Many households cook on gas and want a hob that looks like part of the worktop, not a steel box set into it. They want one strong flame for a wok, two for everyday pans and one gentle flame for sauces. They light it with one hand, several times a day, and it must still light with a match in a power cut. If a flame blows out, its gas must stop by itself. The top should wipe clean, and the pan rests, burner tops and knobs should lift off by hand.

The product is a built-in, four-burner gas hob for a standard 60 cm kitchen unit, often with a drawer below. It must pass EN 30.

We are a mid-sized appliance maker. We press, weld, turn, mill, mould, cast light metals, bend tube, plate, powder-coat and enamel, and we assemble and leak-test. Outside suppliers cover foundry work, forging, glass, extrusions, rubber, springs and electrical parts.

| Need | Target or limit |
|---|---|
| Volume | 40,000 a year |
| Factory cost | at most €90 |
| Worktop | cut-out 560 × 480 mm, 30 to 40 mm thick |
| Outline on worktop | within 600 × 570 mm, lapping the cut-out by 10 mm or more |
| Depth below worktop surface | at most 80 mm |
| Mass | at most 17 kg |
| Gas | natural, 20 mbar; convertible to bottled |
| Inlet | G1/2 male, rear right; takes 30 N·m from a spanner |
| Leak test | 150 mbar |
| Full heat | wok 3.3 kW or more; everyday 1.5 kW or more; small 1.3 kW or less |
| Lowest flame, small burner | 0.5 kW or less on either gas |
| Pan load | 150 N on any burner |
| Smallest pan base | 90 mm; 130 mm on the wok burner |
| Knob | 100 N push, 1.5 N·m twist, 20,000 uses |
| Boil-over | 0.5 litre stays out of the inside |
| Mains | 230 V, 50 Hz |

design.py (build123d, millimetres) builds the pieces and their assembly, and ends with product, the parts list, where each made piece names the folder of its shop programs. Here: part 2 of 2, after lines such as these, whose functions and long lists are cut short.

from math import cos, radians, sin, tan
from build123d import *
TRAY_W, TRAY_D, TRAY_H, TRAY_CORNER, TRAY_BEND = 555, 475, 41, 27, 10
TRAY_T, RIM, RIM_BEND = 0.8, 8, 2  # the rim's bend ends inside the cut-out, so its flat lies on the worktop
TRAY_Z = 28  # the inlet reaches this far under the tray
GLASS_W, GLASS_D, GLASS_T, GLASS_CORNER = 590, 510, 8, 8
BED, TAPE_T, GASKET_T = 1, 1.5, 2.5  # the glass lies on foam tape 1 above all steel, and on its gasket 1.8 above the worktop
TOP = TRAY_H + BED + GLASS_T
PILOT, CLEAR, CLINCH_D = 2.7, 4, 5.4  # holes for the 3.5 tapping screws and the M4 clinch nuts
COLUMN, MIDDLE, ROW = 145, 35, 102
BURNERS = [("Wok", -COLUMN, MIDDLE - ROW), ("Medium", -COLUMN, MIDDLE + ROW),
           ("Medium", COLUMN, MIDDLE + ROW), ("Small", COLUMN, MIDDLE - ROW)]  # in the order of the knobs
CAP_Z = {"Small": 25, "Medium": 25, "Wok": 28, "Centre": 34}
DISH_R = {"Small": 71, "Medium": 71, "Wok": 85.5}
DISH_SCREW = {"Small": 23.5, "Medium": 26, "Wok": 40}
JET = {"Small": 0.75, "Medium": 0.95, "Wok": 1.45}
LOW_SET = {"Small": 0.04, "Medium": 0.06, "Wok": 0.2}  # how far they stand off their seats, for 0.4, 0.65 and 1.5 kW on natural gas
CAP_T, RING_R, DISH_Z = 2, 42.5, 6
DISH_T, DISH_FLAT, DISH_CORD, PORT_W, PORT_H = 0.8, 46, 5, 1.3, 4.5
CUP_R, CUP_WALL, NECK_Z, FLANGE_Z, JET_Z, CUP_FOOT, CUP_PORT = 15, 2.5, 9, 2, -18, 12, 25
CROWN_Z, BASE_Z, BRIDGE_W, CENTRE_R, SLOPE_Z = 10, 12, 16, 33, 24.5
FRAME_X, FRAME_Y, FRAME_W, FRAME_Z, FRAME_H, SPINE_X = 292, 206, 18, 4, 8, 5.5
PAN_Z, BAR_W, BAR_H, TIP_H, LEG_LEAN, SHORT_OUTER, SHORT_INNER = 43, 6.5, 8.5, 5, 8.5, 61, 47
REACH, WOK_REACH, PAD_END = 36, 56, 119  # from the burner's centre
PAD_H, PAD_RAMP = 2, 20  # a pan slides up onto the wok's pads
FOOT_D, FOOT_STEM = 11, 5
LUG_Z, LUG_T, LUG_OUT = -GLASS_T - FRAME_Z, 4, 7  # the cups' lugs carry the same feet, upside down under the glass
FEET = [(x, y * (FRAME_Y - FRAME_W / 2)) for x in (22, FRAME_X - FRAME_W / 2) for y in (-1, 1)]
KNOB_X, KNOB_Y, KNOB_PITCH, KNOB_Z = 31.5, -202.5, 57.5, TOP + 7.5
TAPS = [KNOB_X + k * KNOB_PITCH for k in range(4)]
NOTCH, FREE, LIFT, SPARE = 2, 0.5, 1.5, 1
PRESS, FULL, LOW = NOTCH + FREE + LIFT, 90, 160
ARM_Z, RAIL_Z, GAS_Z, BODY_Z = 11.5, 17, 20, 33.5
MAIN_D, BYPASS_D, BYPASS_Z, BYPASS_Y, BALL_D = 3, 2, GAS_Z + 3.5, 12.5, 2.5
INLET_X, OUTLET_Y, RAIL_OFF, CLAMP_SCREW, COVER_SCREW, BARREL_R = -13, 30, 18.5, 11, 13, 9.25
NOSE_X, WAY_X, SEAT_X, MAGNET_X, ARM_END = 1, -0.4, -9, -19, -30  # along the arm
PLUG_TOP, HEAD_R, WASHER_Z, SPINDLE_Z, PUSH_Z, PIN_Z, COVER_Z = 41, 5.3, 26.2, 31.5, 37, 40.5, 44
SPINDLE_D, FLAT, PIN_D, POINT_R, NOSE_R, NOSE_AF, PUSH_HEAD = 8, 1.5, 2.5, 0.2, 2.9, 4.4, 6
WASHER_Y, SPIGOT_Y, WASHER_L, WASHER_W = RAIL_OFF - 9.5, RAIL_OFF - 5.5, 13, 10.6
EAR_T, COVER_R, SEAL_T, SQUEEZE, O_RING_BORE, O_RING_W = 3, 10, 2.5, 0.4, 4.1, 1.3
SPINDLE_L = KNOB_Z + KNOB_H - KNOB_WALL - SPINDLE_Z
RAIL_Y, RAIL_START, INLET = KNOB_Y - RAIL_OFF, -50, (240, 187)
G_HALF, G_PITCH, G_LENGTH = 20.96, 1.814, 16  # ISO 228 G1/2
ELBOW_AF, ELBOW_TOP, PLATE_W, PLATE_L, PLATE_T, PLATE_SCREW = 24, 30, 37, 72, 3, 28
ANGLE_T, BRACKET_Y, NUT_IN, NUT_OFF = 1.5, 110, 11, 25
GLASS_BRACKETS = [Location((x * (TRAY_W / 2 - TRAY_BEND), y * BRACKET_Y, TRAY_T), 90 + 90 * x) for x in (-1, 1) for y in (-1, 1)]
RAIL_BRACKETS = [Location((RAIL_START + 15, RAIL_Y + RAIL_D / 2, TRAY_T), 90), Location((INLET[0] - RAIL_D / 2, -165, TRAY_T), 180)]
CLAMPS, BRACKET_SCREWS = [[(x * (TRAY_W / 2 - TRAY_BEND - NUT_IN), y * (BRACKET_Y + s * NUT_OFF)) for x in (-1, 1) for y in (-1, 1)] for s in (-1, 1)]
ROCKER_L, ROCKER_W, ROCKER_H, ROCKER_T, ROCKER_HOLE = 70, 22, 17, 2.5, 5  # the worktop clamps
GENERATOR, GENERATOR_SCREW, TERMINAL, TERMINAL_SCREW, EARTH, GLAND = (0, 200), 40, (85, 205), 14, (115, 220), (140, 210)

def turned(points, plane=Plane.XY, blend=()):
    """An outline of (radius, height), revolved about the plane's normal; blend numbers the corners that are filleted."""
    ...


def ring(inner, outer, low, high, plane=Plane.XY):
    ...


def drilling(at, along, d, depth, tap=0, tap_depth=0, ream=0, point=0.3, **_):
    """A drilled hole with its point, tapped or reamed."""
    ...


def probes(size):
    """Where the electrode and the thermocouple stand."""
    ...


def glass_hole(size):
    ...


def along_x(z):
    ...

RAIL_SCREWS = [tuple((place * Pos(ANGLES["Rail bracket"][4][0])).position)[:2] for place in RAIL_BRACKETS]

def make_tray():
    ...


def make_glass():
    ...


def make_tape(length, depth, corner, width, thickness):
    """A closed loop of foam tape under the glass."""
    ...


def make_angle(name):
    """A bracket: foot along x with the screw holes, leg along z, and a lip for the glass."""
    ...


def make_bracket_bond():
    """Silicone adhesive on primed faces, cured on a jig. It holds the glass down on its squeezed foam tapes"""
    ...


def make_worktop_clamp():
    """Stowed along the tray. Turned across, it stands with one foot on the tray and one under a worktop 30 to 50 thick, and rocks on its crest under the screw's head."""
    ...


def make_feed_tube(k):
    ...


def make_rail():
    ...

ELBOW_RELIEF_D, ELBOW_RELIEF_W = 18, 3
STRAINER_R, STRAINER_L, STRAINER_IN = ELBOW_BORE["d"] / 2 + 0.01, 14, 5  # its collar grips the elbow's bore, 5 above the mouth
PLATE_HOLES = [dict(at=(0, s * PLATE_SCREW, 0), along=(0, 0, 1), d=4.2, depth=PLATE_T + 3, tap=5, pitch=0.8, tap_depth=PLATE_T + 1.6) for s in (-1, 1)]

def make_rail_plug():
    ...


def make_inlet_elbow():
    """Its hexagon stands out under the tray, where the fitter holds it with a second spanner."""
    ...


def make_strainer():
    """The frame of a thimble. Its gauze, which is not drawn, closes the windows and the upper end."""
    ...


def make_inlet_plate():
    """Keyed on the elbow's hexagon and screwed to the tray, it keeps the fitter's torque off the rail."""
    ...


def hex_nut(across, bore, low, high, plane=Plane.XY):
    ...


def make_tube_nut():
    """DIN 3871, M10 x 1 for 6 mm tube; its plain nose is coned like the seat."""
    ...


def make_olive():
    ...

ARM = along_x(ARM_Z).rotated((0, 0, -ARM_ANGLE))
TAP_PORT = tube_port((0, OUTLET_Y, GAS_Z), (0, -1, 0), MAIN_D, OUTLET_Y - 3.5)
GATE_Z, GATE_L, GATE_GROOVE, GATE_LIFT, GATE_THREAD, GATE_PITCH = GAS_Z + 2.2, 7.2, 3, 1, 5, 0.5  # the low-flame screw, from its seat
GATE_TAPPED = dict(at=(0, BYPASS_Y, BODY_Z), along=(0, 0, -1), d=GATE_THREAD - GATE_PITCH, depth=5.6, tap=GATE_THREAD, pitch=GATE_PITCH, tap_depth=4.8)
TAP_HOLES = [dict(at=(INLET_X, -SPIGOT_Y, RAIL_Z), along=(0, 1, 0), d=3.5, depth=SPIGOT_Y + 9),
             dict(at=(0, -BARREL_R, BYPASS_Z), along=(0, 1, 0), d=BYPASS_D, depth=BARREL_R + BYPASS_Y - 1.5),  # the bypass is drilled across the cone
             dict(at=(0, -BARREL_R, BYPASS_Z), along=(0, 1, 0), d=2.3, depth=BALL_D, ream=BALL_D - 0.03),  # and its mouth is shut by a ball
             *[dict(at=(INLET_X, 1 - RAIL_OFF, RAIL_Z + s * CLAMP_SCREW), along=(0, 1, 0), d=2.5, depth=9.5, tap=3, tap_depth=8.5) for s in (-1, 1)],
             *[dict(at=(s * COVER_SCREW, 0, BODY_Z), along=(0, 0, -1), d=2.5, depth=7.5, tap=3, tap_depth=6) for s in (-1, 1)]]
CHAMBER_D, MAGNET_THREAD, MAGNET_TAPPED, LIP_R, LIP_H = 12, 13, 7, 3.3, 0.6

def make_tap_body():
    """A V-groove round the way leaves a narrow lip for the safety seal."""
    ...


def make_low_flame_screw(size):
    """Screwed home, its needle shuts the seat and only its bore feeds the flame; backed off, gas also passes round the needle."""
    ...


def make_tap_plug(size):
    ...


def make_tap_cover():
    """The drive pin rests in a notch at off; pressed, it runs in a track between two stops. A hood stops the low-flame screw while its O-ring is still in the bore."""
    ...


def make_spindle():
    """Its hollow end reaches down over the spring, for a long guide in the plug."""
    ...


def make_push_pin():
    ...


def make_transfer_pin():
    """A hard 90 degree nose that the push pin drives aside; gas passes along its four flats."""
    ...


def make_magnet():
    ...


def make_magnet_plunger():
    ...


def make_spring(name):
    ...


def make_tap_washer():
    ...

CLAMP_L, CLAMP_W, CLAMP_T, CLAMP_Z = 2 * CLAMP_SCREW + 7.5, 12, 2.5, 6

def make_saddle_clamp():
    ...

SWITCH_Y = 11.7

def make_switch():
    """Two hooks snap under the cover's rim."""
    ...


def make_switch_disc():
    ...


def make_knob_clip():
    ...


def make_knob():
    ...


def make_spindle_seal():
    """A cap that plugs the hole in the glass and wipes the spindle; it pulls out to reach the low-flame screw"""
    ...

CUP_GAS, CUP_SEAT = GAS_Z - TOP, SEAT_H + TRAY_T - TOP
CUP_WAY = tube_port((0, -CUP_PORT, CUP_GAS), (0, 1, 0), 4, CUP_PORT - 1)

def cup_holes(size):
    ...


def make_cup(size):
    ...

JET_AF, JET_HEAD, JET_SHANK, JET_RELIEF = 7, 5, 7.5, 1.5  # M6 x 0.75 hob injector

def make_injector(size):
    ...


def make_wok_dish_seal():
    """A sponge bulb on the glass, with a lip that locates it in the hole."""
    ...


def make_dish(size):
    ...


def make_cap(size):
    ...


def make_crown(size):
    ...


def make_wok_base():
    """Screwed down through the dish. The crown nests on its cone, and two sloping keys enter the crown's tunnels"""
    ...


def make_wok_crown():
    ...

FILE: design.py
def make_probe(tip_r, height, bare=4):
    """Electrode or thermocouple: a collar above the cup's flange, a clip groove below it."""
    under = FLANGE_Z - CUP_WALL
    return turned([(0, -12), (3, -12), (3, under - 0.75), (2.5, under - 0.75), (2.5, under), (3, under), (3, FLANGE_Z), (4, FLANGE_Z), (4, DISH_Z + 1),
                   (2.7, DISH_Z + 1), (2.7, height - bare - 1), (tip_r, height - bare), (tip_r, height - 0.5), (tip_r - 0.5, height), (0, height)])


# ---- Pan supports

def bars(wok):
    """Each bar's root, its length, whether it stands on a leg or ends in a tip, and where its raised wok pad begins."""
    runs = [(Location((FRAME_X, 0), 180), FRAME_X - SPINE_X, True, False, 0)]
    for side in (-1, 1):
        raised = wok and side < 0
        reach, outer, inner = WOK_REACH if raised else REACH, FRAME_X - COLUMN, COLUMN - SPINE_X
        runs += [(Location((SPINE_X, side * FRAME_Y), -90 * side), FRAME_Y, True, False, 0),
                 (Location((COLUMN, side * FRAME_Y), -90 * side), FRAME_Y - ROW - reach, True, True, raised * (FRAME_W + 2)),
                 (Location((COLUMN, 0), 90 * side), ROW - reach, False, True, raised * 6),
                 (Location((FRAME_X, side * ROW), 180), outer - reach, True, True, raised * (outer - PAD_END)),
                 (Location((SPINE_X, side * ROW)), inner - reach, False, True, raised * (inner - PAD_END))]
        for y in (side * ROW / 2, side * ROW * 1.5):
            runs += [(Location((FRAME_X, y), 180), SHORT_OUTER, True, True, 0), (Location((SPINE_X, y)), SHORT_INNER, False, True, 0)]
    return runs


def bar_side(length, leg, tip):
    """A bar's outline from the side, drawn wide; the plan of the grid gives it its width."""
    under, low = PAN_Z - BAR_H, FRAME_Z + FRAME_H - 2
    start = [(FRAME_W + 1, under), (FRAME_W - 1.5, low), (1.2, low), (LEG_LEAN, PAN_Z + 0.01)] if leg else [(0, under), (0, PAN_Z + 0.01)]
    with BuildPart() as part:
        with BuildSketch(Plane.XZ) as side:
            Polygon(*start, (length + 2, PAN_Z + 0.01), *[(length + 2, PAN_Z - TIP_H), (FRAME_W + 10, under)] if tip else [(length + 2, under)], align=None)
            for corner, radius in [(start[0], 7), (start[-1], 2.5)] * leg:
                fillet(side.vertices().sort_by_distance(corner)[0], radius)
        extrude(amount=8, both=True)
    return part.part


def wok_pad(start, end):
    with BuildPart() as pad:
        with BuildSketch(Plane.XY.offset(PAN_Z - 1.5)):
            with Locations((end - 0.05, 0)):
                RectangleRounded(end - start + 4, BAR_W - 0.1, 2, align=(Align.MAX, Align.CENTER))
        extrude(amount=PAD_H + 1.5, taper=6)
        split(bisect_by=Plane((start, 0, PAN_Z)).rotated((0, -PAD_RAMP, 0)), keep=Keep.BOTTOM)
    return pad.part


def support_casting(wok):
    """A low frame, open to the middle of the hob, with a raised spine on that side."""
    runs, top, flare = bars(wok), FRAME_Z + FRAME_H, BAR_W / 2 + 3.4
    with BuildPart() as grid:
        with BuildSketch(Plane.XY.offset(top - 2)) as plan:
            for root, length, _, tip, _ in runs:
                with Locations(root):
                    Rectangle(length + tip, BAR_W + 2, align=(Align.MIN, Align.CENTER))
            joints = [(SPINE_X + 2, k * ROW / 2, 2) for k in range(-3, 4)] + [(COLUMN, 0, 4)]
            tips = [(root * Pos(length + 1, 0)).position for root, length, _, tip, _ in runs if tip]
            fillet([v for x, y, count in joints for v in plan.vertices().sort_by_distance((x, y, 0))[:count]], 1.5)
            fillet([v for at in tips for v in plan.vertices().sort_by_distance(at)[:2]], 3)
        extrude(amount=PAN_Z - top + 2, taper=1.75)
        fillet([edge for face in grid.faces().group_by(Axis.Z)[-1] for edge in face.edges()], 1)
        add(Part() + [root * bar_side(length, leg, tip) for root, length, leg, tip, _ in runs], mode=Mode.INTERSECT)
    with BuildPart() as blend:  # at the foot of each leg
        with BuildSketch(Plane.YZ.offset(2.5)):
            with Locations((0, top)):
                Rectangle(2 * flare, 4.4)
            with Locations((-flare, top + 2.6), (flare, top + 2.6)):
                Circle(2.55, mode=Mode.SUBTRACT)
        extrude(amount=FRAME_W - 4.5)
    with BuildPart() as support:
        with BuildSketch(Plane.XY.offset(FRAME_Z)) as plan:
            with Locations((0.5, 0)):
                Rectangle(FRAME_X - 0.5, 2 * FRAME_Y, align=(Align.MIN, Align.CENTER))
            Rectangle(2 * (FRAME_X - FRAME_W), 2 * (FRAME_Y - FRAME_W), mode=Mode.SUBTRACT)
            fillet(plan.vertices().group_by(Axis.X)[-1], 6)
            fillet(plan.vertices().group_by(Axis.X)[1], 3)
        extrude(amount=FRAME_H, taper=2)
        fillet([edge for edge in support.edges().group_by(Axis.Z)[-1] if edge.center().X > 1], 1.2)
        add([grid.part, *[root * blend.part for root, _, leg, *_ in runs if leg and root.position.X > SPINE_X + 1]])
        add([root * wok_pad(pad, length) for root, length, *_, pad in runs if pad])
    return mirror(support.part, Plane.YZ) if wok else support.part


def support_holes(wok):
    return [dict(at=(-x if wok else x, y, FRAME_Z), along=(0, 0, 1), d=FOOT_STEM, depth=4.5) for x, y in FEET]


def make_support(wok):
    with BuildPart() as support:
        add(support_casting(wok))
        add([drilling(**hole) for hole in support_holes(wok)], mode=Mode.SUBTRACT)
    return support.part


def make_foot():
    pad, stem = FOOT_D / 2, FOOT_STEM / 2 + 0.15
    return turned([(0, 0), (pad - 0.5, 0), (pad, FRAME_Z), (stem, FRAME_Z), (stem, FRAME_Z + 3.3), (stem - 0.55, FRAME_Z + 4), (0, FRAME_Z + 4)])


# ---- Standard parts and bought units

def make_screw(d, length, head_d, head_h):
    with BuildPart() as screw:
        add(turned([(0, -length), (d / 2 - 0.4, -length), (d / 2, 0.4 - length), (d / 2, 0), (head_d / 2, 0), (head_d / 2, head_h / 2), (head_d / 3, head_h), (0, head_h)]))
        with BuildSketch(Plane.XY.offset(head_h)):
            Rectangle(d, 0.7)
            Rectangle(0.7, d)
        extrude(amount=-head_h / 2, mode=Mode.SUBTRACT)
    return screw.part


def make_o_ring(bore, cord):
    with BuildPart() as o_ring:
        Torus((bore + cord) / 2, cord / 2)
    return o_ring.part


def make_ball():
    with BuildPart() as ball:
        Sphere(BALL_D / 2)
    return ball.part


def make_clip():
    with BuildPart() as clip:
        add(ring(2.5, 5.5, 0, 0.7))
        Box(6, 4.2, 2, align=(Align.MIN, Align.CENTER, Align.CENTER), mode=Mode.SUBTRACT)
    return clip.part


def make_gland():
    with BuildPart() as gland:
        add(turned([(3.3, -8), (6, -8), (6, 5.5), (8.3, 5.5), (8.3, 17), (6, 22), (3.3, 22)]))
        add(hex_nut(15, 8, 0, 3.5))
    return gland.part


SPARK_POSTS, WAY_PITCH = [-8, -24, 8, 24], 12


def make_generator():
    with BuildPart() as generator:
        Box(66, 28, 24, align=(Align.CENTER, Align.CENTER, Align.MIN))
        with BuildSketch():
            SlotCenterToCenter(2 * GENERATOR_SCREW, 12)
        extrude(amount=10)
        with GridLocations(2 * GENERATOR_SCREW, 0, 2, 1):
            Hole(PILOT / 2)
        with Locations([(x, -16, 18) for x in SPARK_POSTS]):
            Cylinder(3.5, 8, rotation=(90, 0, 0))
    return generator.part


def make_terminal_block():
    with BuildPart() as block:
        Box(22, 40, 16, align=(Align.CENTER, Align.CENTER, Align.MIN))
        with GridLocations(0, 2 * TERMINAL_SCREW, 1, 2):
            add(ring(0, PILOT / 2, 0, 11), mode=Mode.SUBTRACT)
        with Locations((0, 0, 16)), GridLocations(12, WAY_PITCH, 2, 3):
            Hole(2, 3)
    return block.part


def make_earth_tag():
    with BuildPart() as tag:
        add(ring(2.15, 4, 0, 0.8))
        with Locations((0, -3, 0)):
            Box(4, 8, 0.8, align=(Align.CENTER, Align.MAX, Align.MIN))
    return tag.part


if __name__ == "__main__":
    tray, top, down = Pos(0, 0, TRAY_Z), Pos(0, 0, TRAY_Z + TOP), Rot(180, 0, 0)
    floor = tray * Pos(0, 0, TRAY_T)
    burners = [(size, top * Pos(x, y)) for size, x, y in BURNERS]
    wok, mediums, small = burners[0][1], [burners[1][1], burners[2][1]], burners[3][1]
    taps = [tray * Pos(x, KNOB_Y) for x in TAPS]
    arms = [tap * ARM.location for tap in taps]
    saddles = [tap * Location((INLET_X, -RAIL_OFF, RAIL_Z), (90, 0, 0)) for tap in taps]
    ports = [tap * Location((0, OUTLET_Y, GAS_Z), (90, 0, 0)) for tap in taps] + [at * Location((0, -CUP_PORT, CUP_GAS), (-90, 0, 0)) for _, at in burners]
    electrodes, couples = [[at * Pos(*probes(size)[k]) for size, at in burners] for k in (0, 1)]
    brackets = [tray * place for place in GLASS_BRACKETS]
    clamps, fixings, rail_fixings = [[tray * Pos(xy) for xy in places] for places in (CLAMPS, BRACKET_SCREWS, RAIL_SCREWS)]
    inlet, underside, rocker = tray * Pos(*INLET), top * Pos(0, 0, -GLASS_T), make_worktop_clamp()
    supports = top * Pos(0, MIDDLE)

    def at(places, piece, offset=Pos()):
        return [place * offset * piece for place in places]

    def pairs(places, x, y, z):
        return [place * Pos(s * x, s * y, z) for place in places for s in (-1, 1)]

    tapping = make_screw(3.5, 9.5, 6.6, 2.9)
    gates = [tap * Pos(0, BYPASS_Y, GATE_Z + LOW_SET[size]) for tap, (size, _) in zip(taps, burners)]
    dish_screws = [place * Pos(s * DISH_SCREW[size], 0) for size, place in burners for s in (-1, 1)]
    assembly = Compound(children=[
        tray * make_tray(),  # Tray-1
        top * make_glass(),  # Glass-1
        underside * make_tape(GLASS_W - 4, GLASS_D - 4, GLASS_CORNER, 6, GASKET_T),  # Worktop gasket-1
        underside * make_tape(TRAY_W + 2 * RIM, TRAY_D + 2 * RIM, TRAY_CORNER + RIM, 6, TAPE_T),  # Rim tape-1
        *at(brackets, make_angle("Glass bracket")),  # Glass bracket
        *at(brackets, make_bracket_bond()),  # Bracket bond
        *at(clamps + fixings, ring(2, 3.95, 0, 2) + ring(2, CLINCH_D / 2, -0.9, 0), Pos(0, 0, TRAY_T + ANGLE_T)),  # Clinch nut
        *at(fixings, make_screw(4, 8, 8, 3.1), down),  # Bracket screw
        *at(clamps, rocker, Pos(0, 0, -ROCKER_H - ROCKER_T / 2)),  # Worktop clamp
        *at(clamps, make_screw(4, 30, 8, 3.1), Pos(0, 0, -rocker.bounding_box().size.Z) * down),  # Worktop screw
        tray * Pos(0, 0, RAIL_Z) * make_rail(),  # Rail-1
        tray * Pos(RAIL_START, RAIL_Y) * along_x(RAIL_Z).location * make_rail_plug(),  # Rail plug-1
        *at([tray * place for place in RAIL_BRACKETS], make_angle("Rail bracket")),  # Rail bracket
        *at(rail_fixings, make_screw(3.5, 6.5, 6.6, 2.9), down),  # Rail screw
        inlet * make_inlet_elbow(),  # Inlet elbow-1
        inlet * Pos(0, 0, STRAINER_IN - TRAY_Z) * make_strainer(),  # Strainer-1
        inlet * Pos(0, 0, TRAY_T) * make_inlet_plate(),  # Inlet plate-1
        *at(pairs([inlet], 0, PLATE_SCREW, 0), make_screw(5, 6, 9.5, 3.7), down),  # Inlet screw
        *at(taps, make_tap_body()),  # Tap body
        *at(taps, make_ball(), Pos(0, BALL_D / 2 + 0.3 - BARREL_R, BYPASS_Z)),  # Bypass ball
        taps[0] * make_tap_plug("Wok"),  # Wok tap plug-1
        *at(taps[1:3], make_tap_plug("Medium")),  # Tap plug
        taps[3] * make_tap_plug("Small"),  # Small tap plug-1
        *at(taps, make_o_ring(PIN_D, 1), Pos(0, 0, WASHER_Z - O_RING_W / 2)),  # Pin seal
        *at(taps, ring(1.35, 3, 0, 0.5), Pos(0, 0, WASHER_Z)),  # Spring washer
        *at(taps, make_spring("Spindle"), Pos(0, 0, WASHER_Z + 0.5)),  # Spindle spring
        *at(taps, make_push_pin(), Pos(0, 0, PUSH_Z)),  # Push pin

        *at(taps, make_spindle(), Pos(0, 0, SPINDLE_Z)),  # Spindle
        *at(taps, ring(0, PIN_D / 2, 0, 12), Location((0, -4.3, PIN_Z), (-90, 0, 0))),  # Drive pin
        *at(taps, make_tap_cover()),  # Tap cover
        *at(pairs(taps, COVER_SCREW, 0, BODY_Z + EAR_T), make_screw(3, 8, 5.6, 2.4)),  # Cover screw
        gates[0] * make_low_flame_screw("Wok"),  # Wok low-flame screw-1
        *at(gates[1:3], make_low_flame_screw("Medium")),  # Low-flame screw
        gates[3] * make_low_flame_screw("Small"),  # Small low-flame screw-1
        *at(gates, make_o_ring(PIN_D, 1), Pos(0, 0, GATE_GROOVE + O_RING_W / 2)),  # Screw seal
        *at(arms, make_transfer_pin()),  # Transfer pin
        *at(arms, make_magnet()),  # Magnet
        *at(arms, make_magnet_plunger()),  # Magnet plunger
        *at(arms, make_spring("Safety"), Pos(0, 0, MAGNET_X)),  # Safety spring
        *at(arms, ring(6.55, 8.5, 0, 1), Pos(0, 0, ARM_END - 1)),  # Magnet washer
        *at(saddles, make_tap_washer(), Pos(0, 0, WASHER_Y - RAIL_OFF)),  # Tap washer
        *at(saddles, make_saddle_clamp()),  # Saddle clamp
        *at(pairs(saddles, 0, CLAMP_SCREW, CLAMP_Z + CLAMP_T), make_screw(3, 16, 5.6, 2.4)),  # Saddle screw
        *at(taps, make_switch(), Pos(0, 0, COVER_Z)),  # Ignition switch
        *at(taps, make_switch_disc(), Pos(0, 0, COVER_Z)),  # Switch disc

        *at(taps, make_spindle_seal(), Pos(0, 0, TOP)),  # Spindle seal
        *at(taps, make_knob(), Pos(0, 0, KNOB_Z)),  # Knob
        *at(taps, make_knob_clip(), Pos(0, 0, SPINDLE_Z + SPINDLE_L)),  # Knob clip
        tray * Pos(0, 0, GAS_Z) * make_feed_tube(0),  # Wok tube-1
        tray * Pos(0, 0, GAS_Z) * make_feed_tube(1),  # Left tube-1
        tray * Pos(0, 0, GAS_Z) * make_feed_tube(2),  # Right tube-1
        tray * Pos(0, 0, GAS_Z) * make_feed_tube(3),  # Short tube-1
        *at(ports, make_tube_nut()),  # Tube nut
        *at(ports, make_olive()),  # Olive
        wok * make_cup("Wok"),  # Wok cup-1
        *at(mediums, make_cup("Medium")),  # Medium cup
        small * make_cup("Small"),  # Small cup-1
        *at(pairs([place for _, place in burners], CUP_FOOT, 0, CUP_SEAT - TRAY_T), tapping, down),  # Cup screw
        *at([place * Pos(s * (glass_hole(size) + LUG_OUT), 0, -GLASS_T) for size, place in burners for s in (-1, 1)], make_foot(), down),  # Glass pad
        wok * Pos(0, 0, JET_Z) * make_injector("Wok"),  # Wok injector-1
        *at(mediums, make_injector("Medium"), Pos(0, 0, JET_Z)),  # Medium injector
        small * Pos(0, 0, JET_Z) * make_injector("Small"),  # Small injector-1
        electrodes[0] * make_probe(1, 27.5, 6),  # Wok electrode-1
        *at(electrodes[1:], make_probe(1, 21, 1.5)),  # Electrode
        couples[0] * make_probe(1.5, 24),  # Wok thermocouple-1
        *at(couples[1:], make_probe(1.5, 22)),  # Thermocouple
        *at(electrodes + couples, make_clip(), Location((0, 0, FLANGE_Z - CUP_WALL - 0.7), -90)),  # Probe clip
        *at([place for _, place in burners], ring(17.25, 19.75, 0, 4.5), Pos(0, 0, FLANGE_Z - 0.7)),  # Neck seal
        *at([electrodes[0], couples[0]], ring(3.9, 6, 0, 3), Pos(0, 0, FLANGE_Z - 0.6)),  # Wok probe seal
        *at(electrodes[1:] + couples[1:], ring(3.9, 6, 0, 4.5), Pos(0, 0, FLANGE_Z - 0.7)),  # Probe seal
        wok * make_wok_dish_seal(),  # Wok dish seal-1
        *at([*mediums, small], make_o_ring(2 * DISH_R["Medium"] - 18, DISH_CORD), Pos(0, 0, 1.7)),  # Dish seal
        wok * make_dish("Wok"),  # Wok dish-1
        *at(mediums, make_dish("Medium")),  # Medium dish
        small * make_dish("Small"),  # Small dish-1
        *at(dish_screws[2:], make_screw(3, 6, 5.6, 2.4), Pos(0, 0, DISH_Z)),  # Dish screw
        *at(dish_screws[:2], make_screw(3, 12, 5.6, 2.4), Pos(0, 0, BASE_Z)),  # Base screw
        wok * make_wok_base(),  # Wok base-1
        wok * make_wok_crown(),  # Wok crown-1
        *at(mediums, make_crown("Medium")),  # Medium crown
        small * make_crown("Small"),  # Small crown-1
        wok * Pos(0, 0, CAP_Z["Wok"]) * make_cap("Wok"),  # Wok cap-1
        wok * Pos(0, 0, CAP_Z["Centre"]) * make_cap("Centre"),  # Centre cap-1
        *at(mediums, make_cap("Medium"), Pos(0, 0, CAP_Z["Medium"])),  # Medium cap
        small * Pos(0, 0, CAP_Z["Small"]) * make_cap("Small"),  # Small cap-1
        supports * make_support(True),  # Left support-1
        supports * make_support(False),  # Right support-1
        *at([supports * Pos(s * x, y) for s in (-1, 1) for x, y in FEET], make_foot()),  # Foot
        floor * Pos(*GENERATOR) * make_generator(),  # Spark generator-1
        floor * Pos(*TERMINAL) * make_terminal_block(),  # Terminal block-1
        *at([*pairs([tray * Pos(*GENERATOR)], GENERATOR_SCREW, 0, 0), *pairs([tray * Pos(*TERMINAL)], 0, TERMINAL_SCREW, 0)], tapping, down),  # Floor screw
        floor * Pos(*GLAND) * make_gland(),  # Cord gland-1
        tray * Pos(*GLAND, -6) * hex_nut(18, 12, 0, 6),  # Gland nut-1
        tray * Pos(*EARTH) * down * make_screw(4, 8, 8, 3.1),  # Earth screw-1
        floor * Pos(*EARTH) * make_earth_tag(),  # Earth tag-1
        floor * Pos(*EARTH, 0.8) * (hex_nut(7, 4, 0, 3.2) + ring(2, 3.3, 3.2, 5)),  # Earth nut-1
    ])

    UP, DOWN, LEFT, RIGHT, FRONT, BACK = (0, 0, 1), (0, 0, -1), (-1, 0, 0), (1, 0, 0), (0, -1, 0), (0, 1, 0)
    FOUR, INWARD, OUTWARD = range(1, 5), tuple(ARM.z_dir), tuple(-ARM.z_dir)

    def made(name, material, finish, **more):
        return {name: {"folder": name.lower().replace(" ", "_").replace("-", "_"), "material": material, "finish": finish, **more}}

    def thread(d, pitch, start, end, male=False):
        return {"male": male, "d": d, "pitch": pitch, "from": start, "to": end}

    def tapped(holes):
        return [thread(h["tap"], h.get("pitch", 0.5), h["at"], Vector(h["at"]) + Vector(h["along"]) * h["tap_depth"]) for h in holes if "tap" in h]

    def copies(name, *numbers):
        return [f"{name}-{n}" for n in numbers]

    def put(names, way=UP, travel=80):
        return {"put": [names] if isinstance(names, str) else names, "from": way, "travel": travel}

    def group(name, first, *steps):
        return {"group": name, "steps": [{"put": [first]}, *steps]}

    def lead(d, colour, *points):
        return {"d": d, "finish": f"{colour} plastic", "through": [["frame", (x, y, z + TRAY_Z), way] for x, y, z, way in points]}

    def on_arm(x, along, y=KNOB_Y, z=TRAY_Z):
        return tuple(ARM.offset(along).origin + Vector(x, y, z))

    def per_burner(name):
        return [f"Wok {name}-1", f"Medium {name}-1", f"Medium {name}-2", f"Small {name}-1"]

    cups, injectors, dishes, caps = map(per_burner, ("cup", "injector", "dish", "cap"))
    crowns, plugs = per_burner("crown"), ["Wok tap plug-1", *copies("Tap plug", 1, 2), "Small tap plug-1"]
    gate_names = ["Wok low-flame screw-1", *copies("Low-flame screw", 1, 2), "Small low-flame screw-1"]
    tubes = [f"{name} tube-1" for name in ("Wok", "Left", "Right", "Short")]
    spark_names, couple_names = [[f"Wok {name.lower()}-1", *copies(name, 1, 2, 3)] for name in ("Electrode", "Thermocouple")]
    STEEL, ZINC_COATED, ALLOY, BRASS, ENAMEL = "steel DC01", "galvanised steel DX51D", "aluminium A380", "brass C360", "#38383a paint"
    CASED, SPONGE = "case-hardening steel 16MnCr5", {"material": "silicone foam", "finish": "black rubber"}
    pieces = {
        **made("Tray", ZINC_COATED, "zinc steel"), **made("Glass bracket", ZINC_COATED, "zinc steel"), **made("Worktop clamp", ZINC_COATED, "zinc steel"),
        **made("Rail", "mild steel S235", "zinc steel"), **made("Rail plug", STEEL, "zinc steel"), **made("Rail bracket", STEEL, "zinc steel"),
        **made("Inlet elbow", "mild steel S235", "zinc steel", threads=[thread(G_HALF, G_PITCH, (0, 0, -TRAY_Z), (0, 0, G_LENGTH - ELBOW_RELIEF_W - TRAY_Z), True)]),
        **made("Inlet plate", STEEL, "zinc steel", threads=[thread(5, 0.8, hole["at"], (*hole["at"][:2], PLATE_T)) for hole in PLATE_HOLES]),
        **made("Tap body", "brass CW617N", "brass", threads=[*tapped([*TAP_PORT, *TAP_HOLES, GATE_TAPPED]), thread(MAGNET_THREAD, 1, *[on_arm(0, ARM_END + s, 0, 0) for s in (0, MAGNET_TAPPED)])]),
        **made("Spindle", BRASS, "brass"), **made("Push pin", CASED, "nickel"), **made("Tap cover", "zinc", "zinc"),
        **made("Spindle spring", "stainless steel 304", "stainless steel"), **made("Safety spring", "stainless steel 304", "stainless steel"),
        **made("Transfer pin", CASED, "nickel"), **made("Tap washer", "rubber NBR", "black rubber"), **made("Saddle clamp", ZINC_COATED, "zinc steel"),
        **made("Spindle seal", "silicone", "black rubber"), **made("Knob", "ABS", "nickel"), **made("Foot", "silicone", "black rubber"),
        **made("Left support", "cast iron", ENAMEL), **made("Right support", "cast iron", ENAMEL),
        **made("Wok base", ALLOY, "aluminium"), **made("Centre cap", STEEL, ENAMEL),
        "Glass": {"bought": "toughened glass 590 x 510 x 8, drilled and edged", "material": "glass", "finish": "#050506 plastic", "grams": 5200},
        "Worktop gasket": {"bought": "self-adhesive foam sealing tape 6 x 2.5", "material": "foam", "finish": "black rubber"},
        "Rim tape": {"bought": "self-adhesive silicone foam tape 6 x 1.5", **SPONGE},
        "Bracket bond": {"bought": "neutral-cure silicone adhesive, bead 15 x 1, rated 180 C", "material": "silicone", "finish": "grey rubber"},
        "Magnet": {"bought": "thermoelectric safety magnet M13 x 1", "finish": "brass", "threads": [thread(MAGNET_THREAD, 1, (0, 0, ARM_END + 5), (0, 0, ARM_END - 1), True)]},
        "Magnet plunger": {"bought": "thermoelectric safety magnet M13 x 1", "finish": "black rubber"},
        "Magnet washer": {"bought": "fibre sealing washer 13 x 17 x 1", "finish": "red plastic"},
        "Ignition switch": {"bought": "gas tap ignition switch 250 V 0.5 A, closes at 3 mm", "finish": "#8a2c1e plastic"},
        "Switch disc": {"bought": "gas tap ignition switch 250 V 0.5 A, closes at 3 mm", "finish": "white plastic"},
        "Tube nut": {"bought": "tube nut M10 x 1 for 6 mm tube, DIN 3871", "finish": "brass", "threads": [thread(10, 1, (0, 0, 5.5), (0, 0, -2), True)]},
        "Olive": {"bought": "olive for 6 mm tube, DIN 3862", "finish": "brass"},
        "Wok electrode": {"bought": "ceramic spark electrode 40 mm", "material": "ceramic", "finish": "white plastic"},
        "Electrode": {"bought": "ceramic spark electrode 33 mm", "material": "ceramic", "finish": "white plastic"},
        "Wok thermocouple": {"bought": "flame thermocouple 36 mm", "finish": "stainless steel"},
        "Thermocouple": {"bought": "flame thermocouple 34 mm", "finish": "stainless steel"},
        "Wok dish seal": {"bought": "silicone sponge P-profile ring, bulb 4.8, lip for a 153 hole", **SPONGE},
        "Dish seal": {"bought": "silicone sponge cord ring 124 x 5", **SPONGE}, "Neck seal": {"bought": "silicone sponge washer 34.5 x 39.5 x 4.5", **SPONGE},
        "Probe seal": {"bought": "silicone sponge washer 7.8 x 12 x 4.5", **SPONGE}, "Wok probe seal": {"bought": "silicone sponge washer 7.8 x 12 x 3", **SPONGE},
        "Pin seal": {"bought": "ORING 2.5x1", "material": "rubber NBR"}, "Screw seal": {"bought": "ORING 2.5x1", "material": "rubber NBR"},
        "Glass pad": {"folder": "foot", "material": "silicone", "finish": "red rubber"},
        **{name: {"bought": f"ISO7045 M3x{length}", "material": "stainless steel 304", "finish": "stainless steel"} for name, length in (("Dish screw", 6), ("Base screw", 12))},
        "Drive pin": {"bought": "hardened dowel pin ISO 8734 2.5 x 12", "material": "bearing steel 100Cr6", "finish": "steel"},
        "Knob clip": {"bought": "barbed knob spring clip for an 8 mm flatted spindle", "material": "spring steel", "finish": "blackened steel"},
        "Spark generator": {"bought": "potted spark generator 230 V 1 W, four outputs", "finish": "blue plastic", "grams": 70},
        "Terminal block": {"bought": "shrouded three-way terminal block 250 V 6 A", "finish": "black plastic"},
        "Earth tag": {"bought": "ring terminal M4", "finish": "brass"},
        "Strainer": {"bought": "thimble strainer for a 12 mm bore, steel gauze with 0.2 mm openings", "material": "stainless steel 304", "finish": "stainless steel"},
        **{name: {"bought": size} for size, names in {
            "TAPPING 3.5x9.5": ["Cup screw", "Floor screw"], "TAPPING 3.5x6.5": ["Rail screw"], "ISO7045 M4x30": ["Worktop screw"], "ISO7045 M5x6": ["Inlet screw"],
            "ISO7045 M3x8": ["Cover screw"], "ISO7045 M3x16": ["Saddle screw"], "ISO7045 M4x8": ["Earth screw", "Bracket screw"], "ISO10511 M4": ["Earth nut"],
            "ISO7089 M2.5": ["Spring washer"], "BALL 2.5": ["Bypass ball"], "CLINCH M4": ["Clinch nut"], "DIN6799 5": ["Probe clip"],
            "GLAND M12": ["Cord gland"], "ISO4035 M12x1.5": ["Gland nut"]}.items() for name in names}}
    for name in tubes:
        pieces |= made(name[:-2], "aluminium 3003-H14", "aluminium")
    for plug, gate in zip(plugs, gate_names):
        pieces |= made(plug[:-2], BRASS, "brass") | made(gate[:-2], BRASS, "brass", threads=[thread(GATE_THREAD, GATE_PITCH, (0, 0, GATE_L), (0, 0, BODY_Z - GATE_Z), True)])
    for size in JET:
        pieces |= made(f"{size} cup", ALLOY, "aluminium", threads=tapped(CUP_WAY + cup_holes(size))) | made(f"{size} crown", ALLOY, "aluminium")
        pieces |= made(f"{size} injector", BRASS, "brass", threads=[thread(6, 0.75, (0, 0, -JET_SHANK), (0, 0, -JET_RELIEF), True)])
        pieces |= made(f"{size} dish", STEEL, "#060607 paint") | made(f"{size} cap", STEEL, ENAMEL)

    bodies, joints, stops, followers, springs, cables = {"frame": ["Tray-1"]}, [], [], [], [], []
    joins = [["Worktop gasket-1", "Glass-1", "glue"], ["Rim tape-1", "Glass-1", "glue"], ["Wok crown-1", "Wok base-1", "rests"], ["Centre cap-1", "Wok crown-1", "rests"],
             *[[crown, cup, "rests"] for crown, cup in zip(crowns[1:], cups[1:])],
             ["Strainer-1", "Inlet elbow-1", "press"],
             ["Inlet plate-1", "Inlet elbow-1", "solder"], *[[name, "Rail-1", "solder"] for name in ("Rail plug-1", "Inlet elbow-1", *copies("Rail bracket", 1, 2))]]  # brazed
    gas_train = [group("rail", "Rail-1", put("Rail plug-1", LEFT), put("Inlet elbow-1", BACK), put(["Inlet plate-1", *copies("Rail bracket", 1, 2)], DOWN)), {"put": ["@rail"]},
                 put("Strainer-1", DOWN)]  # the brazed rail is flushed before the strainer and the taps go on
    feeds = []

    for n, x, (size, bx, by), post, plug, gate in zip(FOUR, TAPS, BURNERS, SPARK_POSTS, plugs, gate_names):
        body, ball, spindle, pin, cover, plunger = [f"{name}-{n}" for name in ("Tap body", "Bypass ball", "Spindle", "Drive pin", "Tap cover", "Magnet plunger")]
        push, transfer, clip, pads = f"Push pin-{n}", f"Transfer pin-{n}", f"Knob clip-{n}", copies("Glass pad", 2 * n - 1, 2 * n)
        tube, cup, home, hood = tubes[n - 1], cups[n - 1], *[360 * (lift - LOW_SET[size]) / GATE_PITCH for lift in (0, GATE_LIFT)]
        # Push pin and transfer pin lie loose; their springs keep them against the spindle and the plunger
        bodies |= {f"plug {n}": [plug, f"Pin seal-{n}", f"Spring washer-{n}"], f"safety {n}": [plunger, transfer],
                   f"spindle {n}": [spindle, pin, push, f"Switch disc-{n}", f"Knob-{n}", clip], f"gate {n}": [gate, f"Screw seal-{n}"]}
        joints += [{"name": f"turn {n}", "type": "hinge", "on": "frame", "moves": f"plug {n}", "at": (x, KNOB_Y, TRAY_Z + GAS_Z), "axis": UP, "range": (0, LOW),
                    "after": {f"press {n}": PRESS}, "holds_by": [plug, body]},
                   {"name": f"press {n}", "type": "slide", "on": f"plug {n}", "moves": f"spindle {n}", "at": (x, KNOB_Y, TRAY_Z + PIN_Z), "axis": DOWN, "range": (0, PRESS)},
                   {"name": f"safety {n}", "type": "slide", "on": "frame", "moves": f"safety {n}", "at": on_arm(x, SEAT_X), "axis": OUTWARD, "range": (0, LIFT)},
                   {"name": f"low {n}", "type": "screw", "on": "frame", "moves": f"gate {n}", "at": (x, KNOB_Y + BYPASS_Y, TRAY_Z + BODY_Z), "axis": UP, "pitch": GATE_PITCH,
                    "range": (home, hood), "holds_by": [f"Screw seal-{n}", body]}]
        # The press ends when the plunger lands on the magnet; the two hardened pins carry that stop to the spindle
        stops += [{"joint": f"{joint} {n}", "at": value, "between": pair} for joint, value, pair in [
            ("turn", 0, [pin, cover]), ("turn", LOW, [pin, cover]), ("press", 0, [pin, cover]), ("press", PRESS, [push, transfer]),
            ("safety", 0, [plunger, body]), ("safety", LIFT, [plunger, f"Magnet-{n}"]), ("low", home, [gate, body]), ("low", hood, [gate, cover])]]
        followers.append({"joint": f"safety {n}", "between": [transfer, push], "toward": -1})
        springs += [{"copy": f"Spindle spring-{n}", "from": [f"plug {n}", (x, KNOB_Y, TRAY_Z + WASHER_Z + 0.5)], "to": [f"spindle {n}", (x, KNOB_Y, TRAY_Z + PUSH_Z)]},
                    {"copy": f"Safety spring-{n}", "from": ["frame", on_arm(x, MAGNET_X)], "to": [f"safety {n}", on_arm(x, SEAT_X - SEAL_T)]}]
        # The tube nuts swage the olives in their cones, and the knob's clip pulls off the spindle for cleaning
        joins += [*[[f"Bracket bond-{n}", name, "glue"] for name in ("Glass-1", f"Glass bracket-{n}")], [ball, body, "press"],
                  [f"Saddle clamp-{n}", "Rail-1", "clamp"], [pin, spindle, "press"], [clip, f"Knob-{n}", "press"], [clip, spindle, "clamp"],
                  [f"Switch disc-{n}", spindle, "press"], [f"Ignition switch-{n}", cover, "snap"], [f"Spindle seal-{n}", "Glass-1", "press"],
                  *[[nut, f"Glass bracket-{n}", "press"] for nut in copies("Clinch nut", n, n + 4)],
                  *[[pad, cup, "press"] for pad in pads], [f"Olive-{n}", tube, "crimp"], [f"Olive-{n + 4}", tube, "crimp"], [caps[n - 1], crowns[n - 1], "rests"],
                  [f"Foot-{n}", "Left support-1", "press"], [f"Foot-{n + 4}", "Right support-1", "press"], [f"Foot-{n}", "Glass-1", "rests"], [f"Foot-{n + 4}", "Glass-1", "rests"]]
        gas_train += [
            group(f"tap {n}", body, put(ball, FRONT), put(transfer, OUTWARD),
                  group(f"magnet {n}", f"Magnet-{n}", *[put(name, INWARD) for name in (f"Magnet washer-{n}", f"Safety spring-{n}", plunger)]), put(f"@magnet {n}", OUTWARD),
                  group(f"bypass {n}", gate, put(f"Screw seal-{n}", DOWN)), put(f"@bypass {n}"),
                  put(plug), *[put(f"{name}-{n}") for name in ("Pin seal", "Spring washer", "Spindle spring", "Push pin")],
                  group(f"stem {n}", spindle, put(pin, BACK)), put(f"@stem {n}"), put(cover), put(copies("Cover screw", 2 * n - 1, 2 * n)),
                  put([f"Ignition switch-{n}", f"Switch disc-{n}"]), put(f"Tap washer-{n}", FRONT)),
            {"put": [f"@tap {n}"], "path": [(0, 15, 0), (0, 0, 100)]}, put(f"Saddle clamp-{n}", FRONT), put(copies("Saddle screw", 2 * n - 1, 2 * n), FRONT)]
        feeds += [
            group(f"tube {n}", tube, put(f"Tube nut-{n}", FRONT, 30), put(f"Olive-{n}", FRONT, 30), put(f"Tube nut-{n + 4}", BACK, 30), put(f"Olive-{n + 4}", BACK, 30)),
            {"put": [f"@tube {n}"], "path": [(0, 15, 0), (0, 0, 100)]},
            group(f"cup {n}", cup, put(injectors[n - 1]), put([spark_names[n - 1], couple_names[n - 1], *pads]), put(copies("Probe clip", n, n + 4), BACK, 30),
                  put([f"Neck seal-{n}", *(copies("Probe seal", n - 1, n + 2) if n > 1 else copies("Wok probe seal", 1, 2))])),
            {"put": [f"@cup {n}"], "path": [(0, 15, 0), (0, 0, 100)]}, put(copies("Cup screw", 2 * n - 1, 2 * n), DOWN)]
        (ex, ey), (tx, ty) = [(bx + px, by + py) for px, py in probes(size)]
        post, inward, aside = GENERATOR[0] + post, 1 if bx < 0 else -1, 1 if tx > bx else -1
        # The spark returns through crown, cup and tray. The thermocouple's lead is coaxial copper, the others are silicone-sheathed
        cables += [lead(2.5, "white", (post, GENERATOR[1] - 20, 18.8, FRONT), (post, GENERATOR[1] - 40, 30, FRONT), (ex + 12 * inward, ey + 10, 30, (-inward, -0.5, 0)), (ex, ey, TOP - 12, UP)),
                   lead(1.5, "orange", (tx, ty, TOP - 12, DOWN), (tx + 14 * aside, ty - 10, 31, (aside / 2, -1, 0)), (bx + 30 * aside, by - 30, 31, FRONT),
                        (x - 48, by - 65, 31, FRONT), (*on_arm(x, ARM_END - 29, z=0), INWARD), (*on_arm(x, ARM_END - 9, z=0), INWARD))]
    # The four switches lie in parallel between the live terminal and the generator. The cord runs on to the fitter's spur, which has the 3 A fuse
    switch_y, (gx, gy), (kx, ky), (mx, my) = KNOB_Y - SWITCH_Y, GENERATOR, TERMINAL, GLAND
    cables += [lead(1.8, colour, (a + 5, switch_y, z, RIGHT), (b - 5, switch_y, z, RIGHT)) for a, b in zip(TAPS, TAPS[1:]) for colour, z in (("brown", 37), ("red", 40))]
    cables += [lead(1.8, "brown", (TAPS[3] + 5, switch_y, 37, RIGHT), (232, -165, 34, BACK), (232, 130, 30, BACK), (190, 172, 14, LEFT), (75, 176, 12, LEFT), (kx - 11, ky - WAY_PITCH, 9, RIGHT)),
               lead(1.8, "red", (TAPS[3] + 5, switch_y, 40, RIGHT), (236, -165, 37, BACK), (236, 130, 33, BACK), (190, 175, 17, LEFT), (85, 179, 16, LEFT), (gx + 33, gy - 6, 18, LEFT)),
               lead(1.8, "blue", (kx - 11, ky, 9, LEFT), (gx + 33, gy + 6, 18, LEFT)),
               lead(1.8, "green", (kx + 11, ky + WAY_PITCH, 9, RIGHT), (EARTH[0], EARTH[1] - 11, 1.8, BACK)),
               *[lead(1.8, colour, (mx, my, 22.8, UP), (mx - 15, my + dy / 2, 32, LEFT), (kx + 11, ky + dy, 12, LEFT))
                 for colour, dy in (("brown", -WAY_PITCH), ("blue", 0), ("green", WAY_PITCH))],
               lead(6.5, "black", (mx, my, 22.8, DOWN), (mx, my, -7, DOWN), (mx - 25, my + 5, 3.3 - TRAY_Z, LEFT), (mx - 200, my + 5, 3.3 - TRAY_Z, LEFT))]

    product = {
        "name": "Four-burner gas hob with glass top", "yearly": 40000, "pieces": pieces, "bodies": bodies, "joins": joins, "joints": joints,
        "stops": stops, "followers": followers, "springs": springs, "cables": cables, "stands": False, "mounted": ["Tray-1"],

        "order": [
            {"put": ["Tray-1"]}, {"group": "gas train", "steps": gas_train}, put("@gas train", UP, 120),
            put([*copies("Rail screw", 1, 2), *copies("Inlet screw", 1, 2)], DOWN), *feeds,
            put(["Spark generator-1", "Terminal block-1", "Cord gland-1"]), put([*copies("Floor screw", *FOUR), "Gland nut-1", "Earth screw-1"], DOWN),
            put("Earth tag-1"), put("Earth nut-1"),
            group("top", "Glass-1", put(["Worktop gasket-1", "Rim tape-1"], DOWN), *[step for n in FOUR for step in (
                group(f"bracket {n}", f"Glass bracket-{n}", {"put": copies("Clinch nut", n, n + 4), "path": [(0, 0, 5), (30 if n < 3 else -30, 0, 0)]}, put(f"Bracket bond-{n}")),
                put(f"@bracket {n}", DOWN))]), put("@top"), put(copies("Bracket screw", *FOUR), DOWN),
            put(["Wok dish seal-1", *copies("Dish seal", 1, 2, 3), *copies("Spindle seal", *FOUR)]), put(dishes), put("Wok base-1"),
            put([*copies("Dish screw", *range(1, 7)), *copies("Base screw", 1, 2)]),
            put(copies("Worktop clamp", *FOUR), DOWN), put(copies("Worktop screw", *FOUR), DOWN),
            *[step for n in FOUR for step in (group(f"knob {n}", f"Knob-{n}", put(f"Knob clip-{n}", DOWN)), put(f"@knob {n}"))],
            put(crowns), put([*caps, "Centre cap-1"]),
            group("left", "Left support-1", put(copies("Foot", *FOUR), DOWN)), put("@left"),
            group("right", "Right support-1", put(copies("Foot", 5, 6, 7, 8), DOWN)), put("@right")],
        "show": [{"move": {"press 1": PRESS, "press 3": PRESS}, "seconds": 0.5}, {"move": {"turn 1": FULL, "turn 3": FULL}, "seconds": 1.2},
                 {"move": {"press 2": PRESS, "press 4": PRESS}, "seconds": 0.5}, {"move": {"turn 1": LOW, "turn 2": FULL, "turn 4": FULL}, "seconds": 1.2},
                 {"move": {f"press {n}": NOTCH for n in FOUR}, "seconds": 0.6}, {"move": {f"turn {n}": 0 for n in FOUR}, "seconds": 1.5},
                 {"move": {f"press {n}": 0 for n in FOUR}, "seconds": 0.5}],
        "carries": [{"on": ["Left support-1"], "newtons": 150}, {"on": ["Right support-1"], "newtons": 150}],
        "spec": {"size": [GLASS_W, GLASS_D, None], "grams": 14600, "mates": [["Inlet elbow-1", "G1/2"]], "volts": 230, "watts": 1,
                 "hot": {name: 350 for name in [*caps, "Centre cap-1"]},
                 "work": [{"drive": f"press {n}", "by": "finger", "out": f"safety {n}", "travel": LIFT} for n in FOUR],
                 "flows": [{"of": "gas", "bar": 0.02, "in": [*INLET, 2], "out": [*BURNERS[3][1:], TRAY_Z + TOP + JET_Z], "bore": MAIN_D,
                            "open": {"press 4": PRESS, "turn 4": FULL, "safety 4": LIFT}, "shut": {"press 4": PRESS, "turn 4": 0, "safety 4": LIFT}}],
                 "loads": [{"joint": "turn 1", "newton_metres": 1.5}, {"on": "Knob-1", "newtons": 100, "way": DOWN}, {"in": "Rail-1", "bar": 0.15}]},
    }
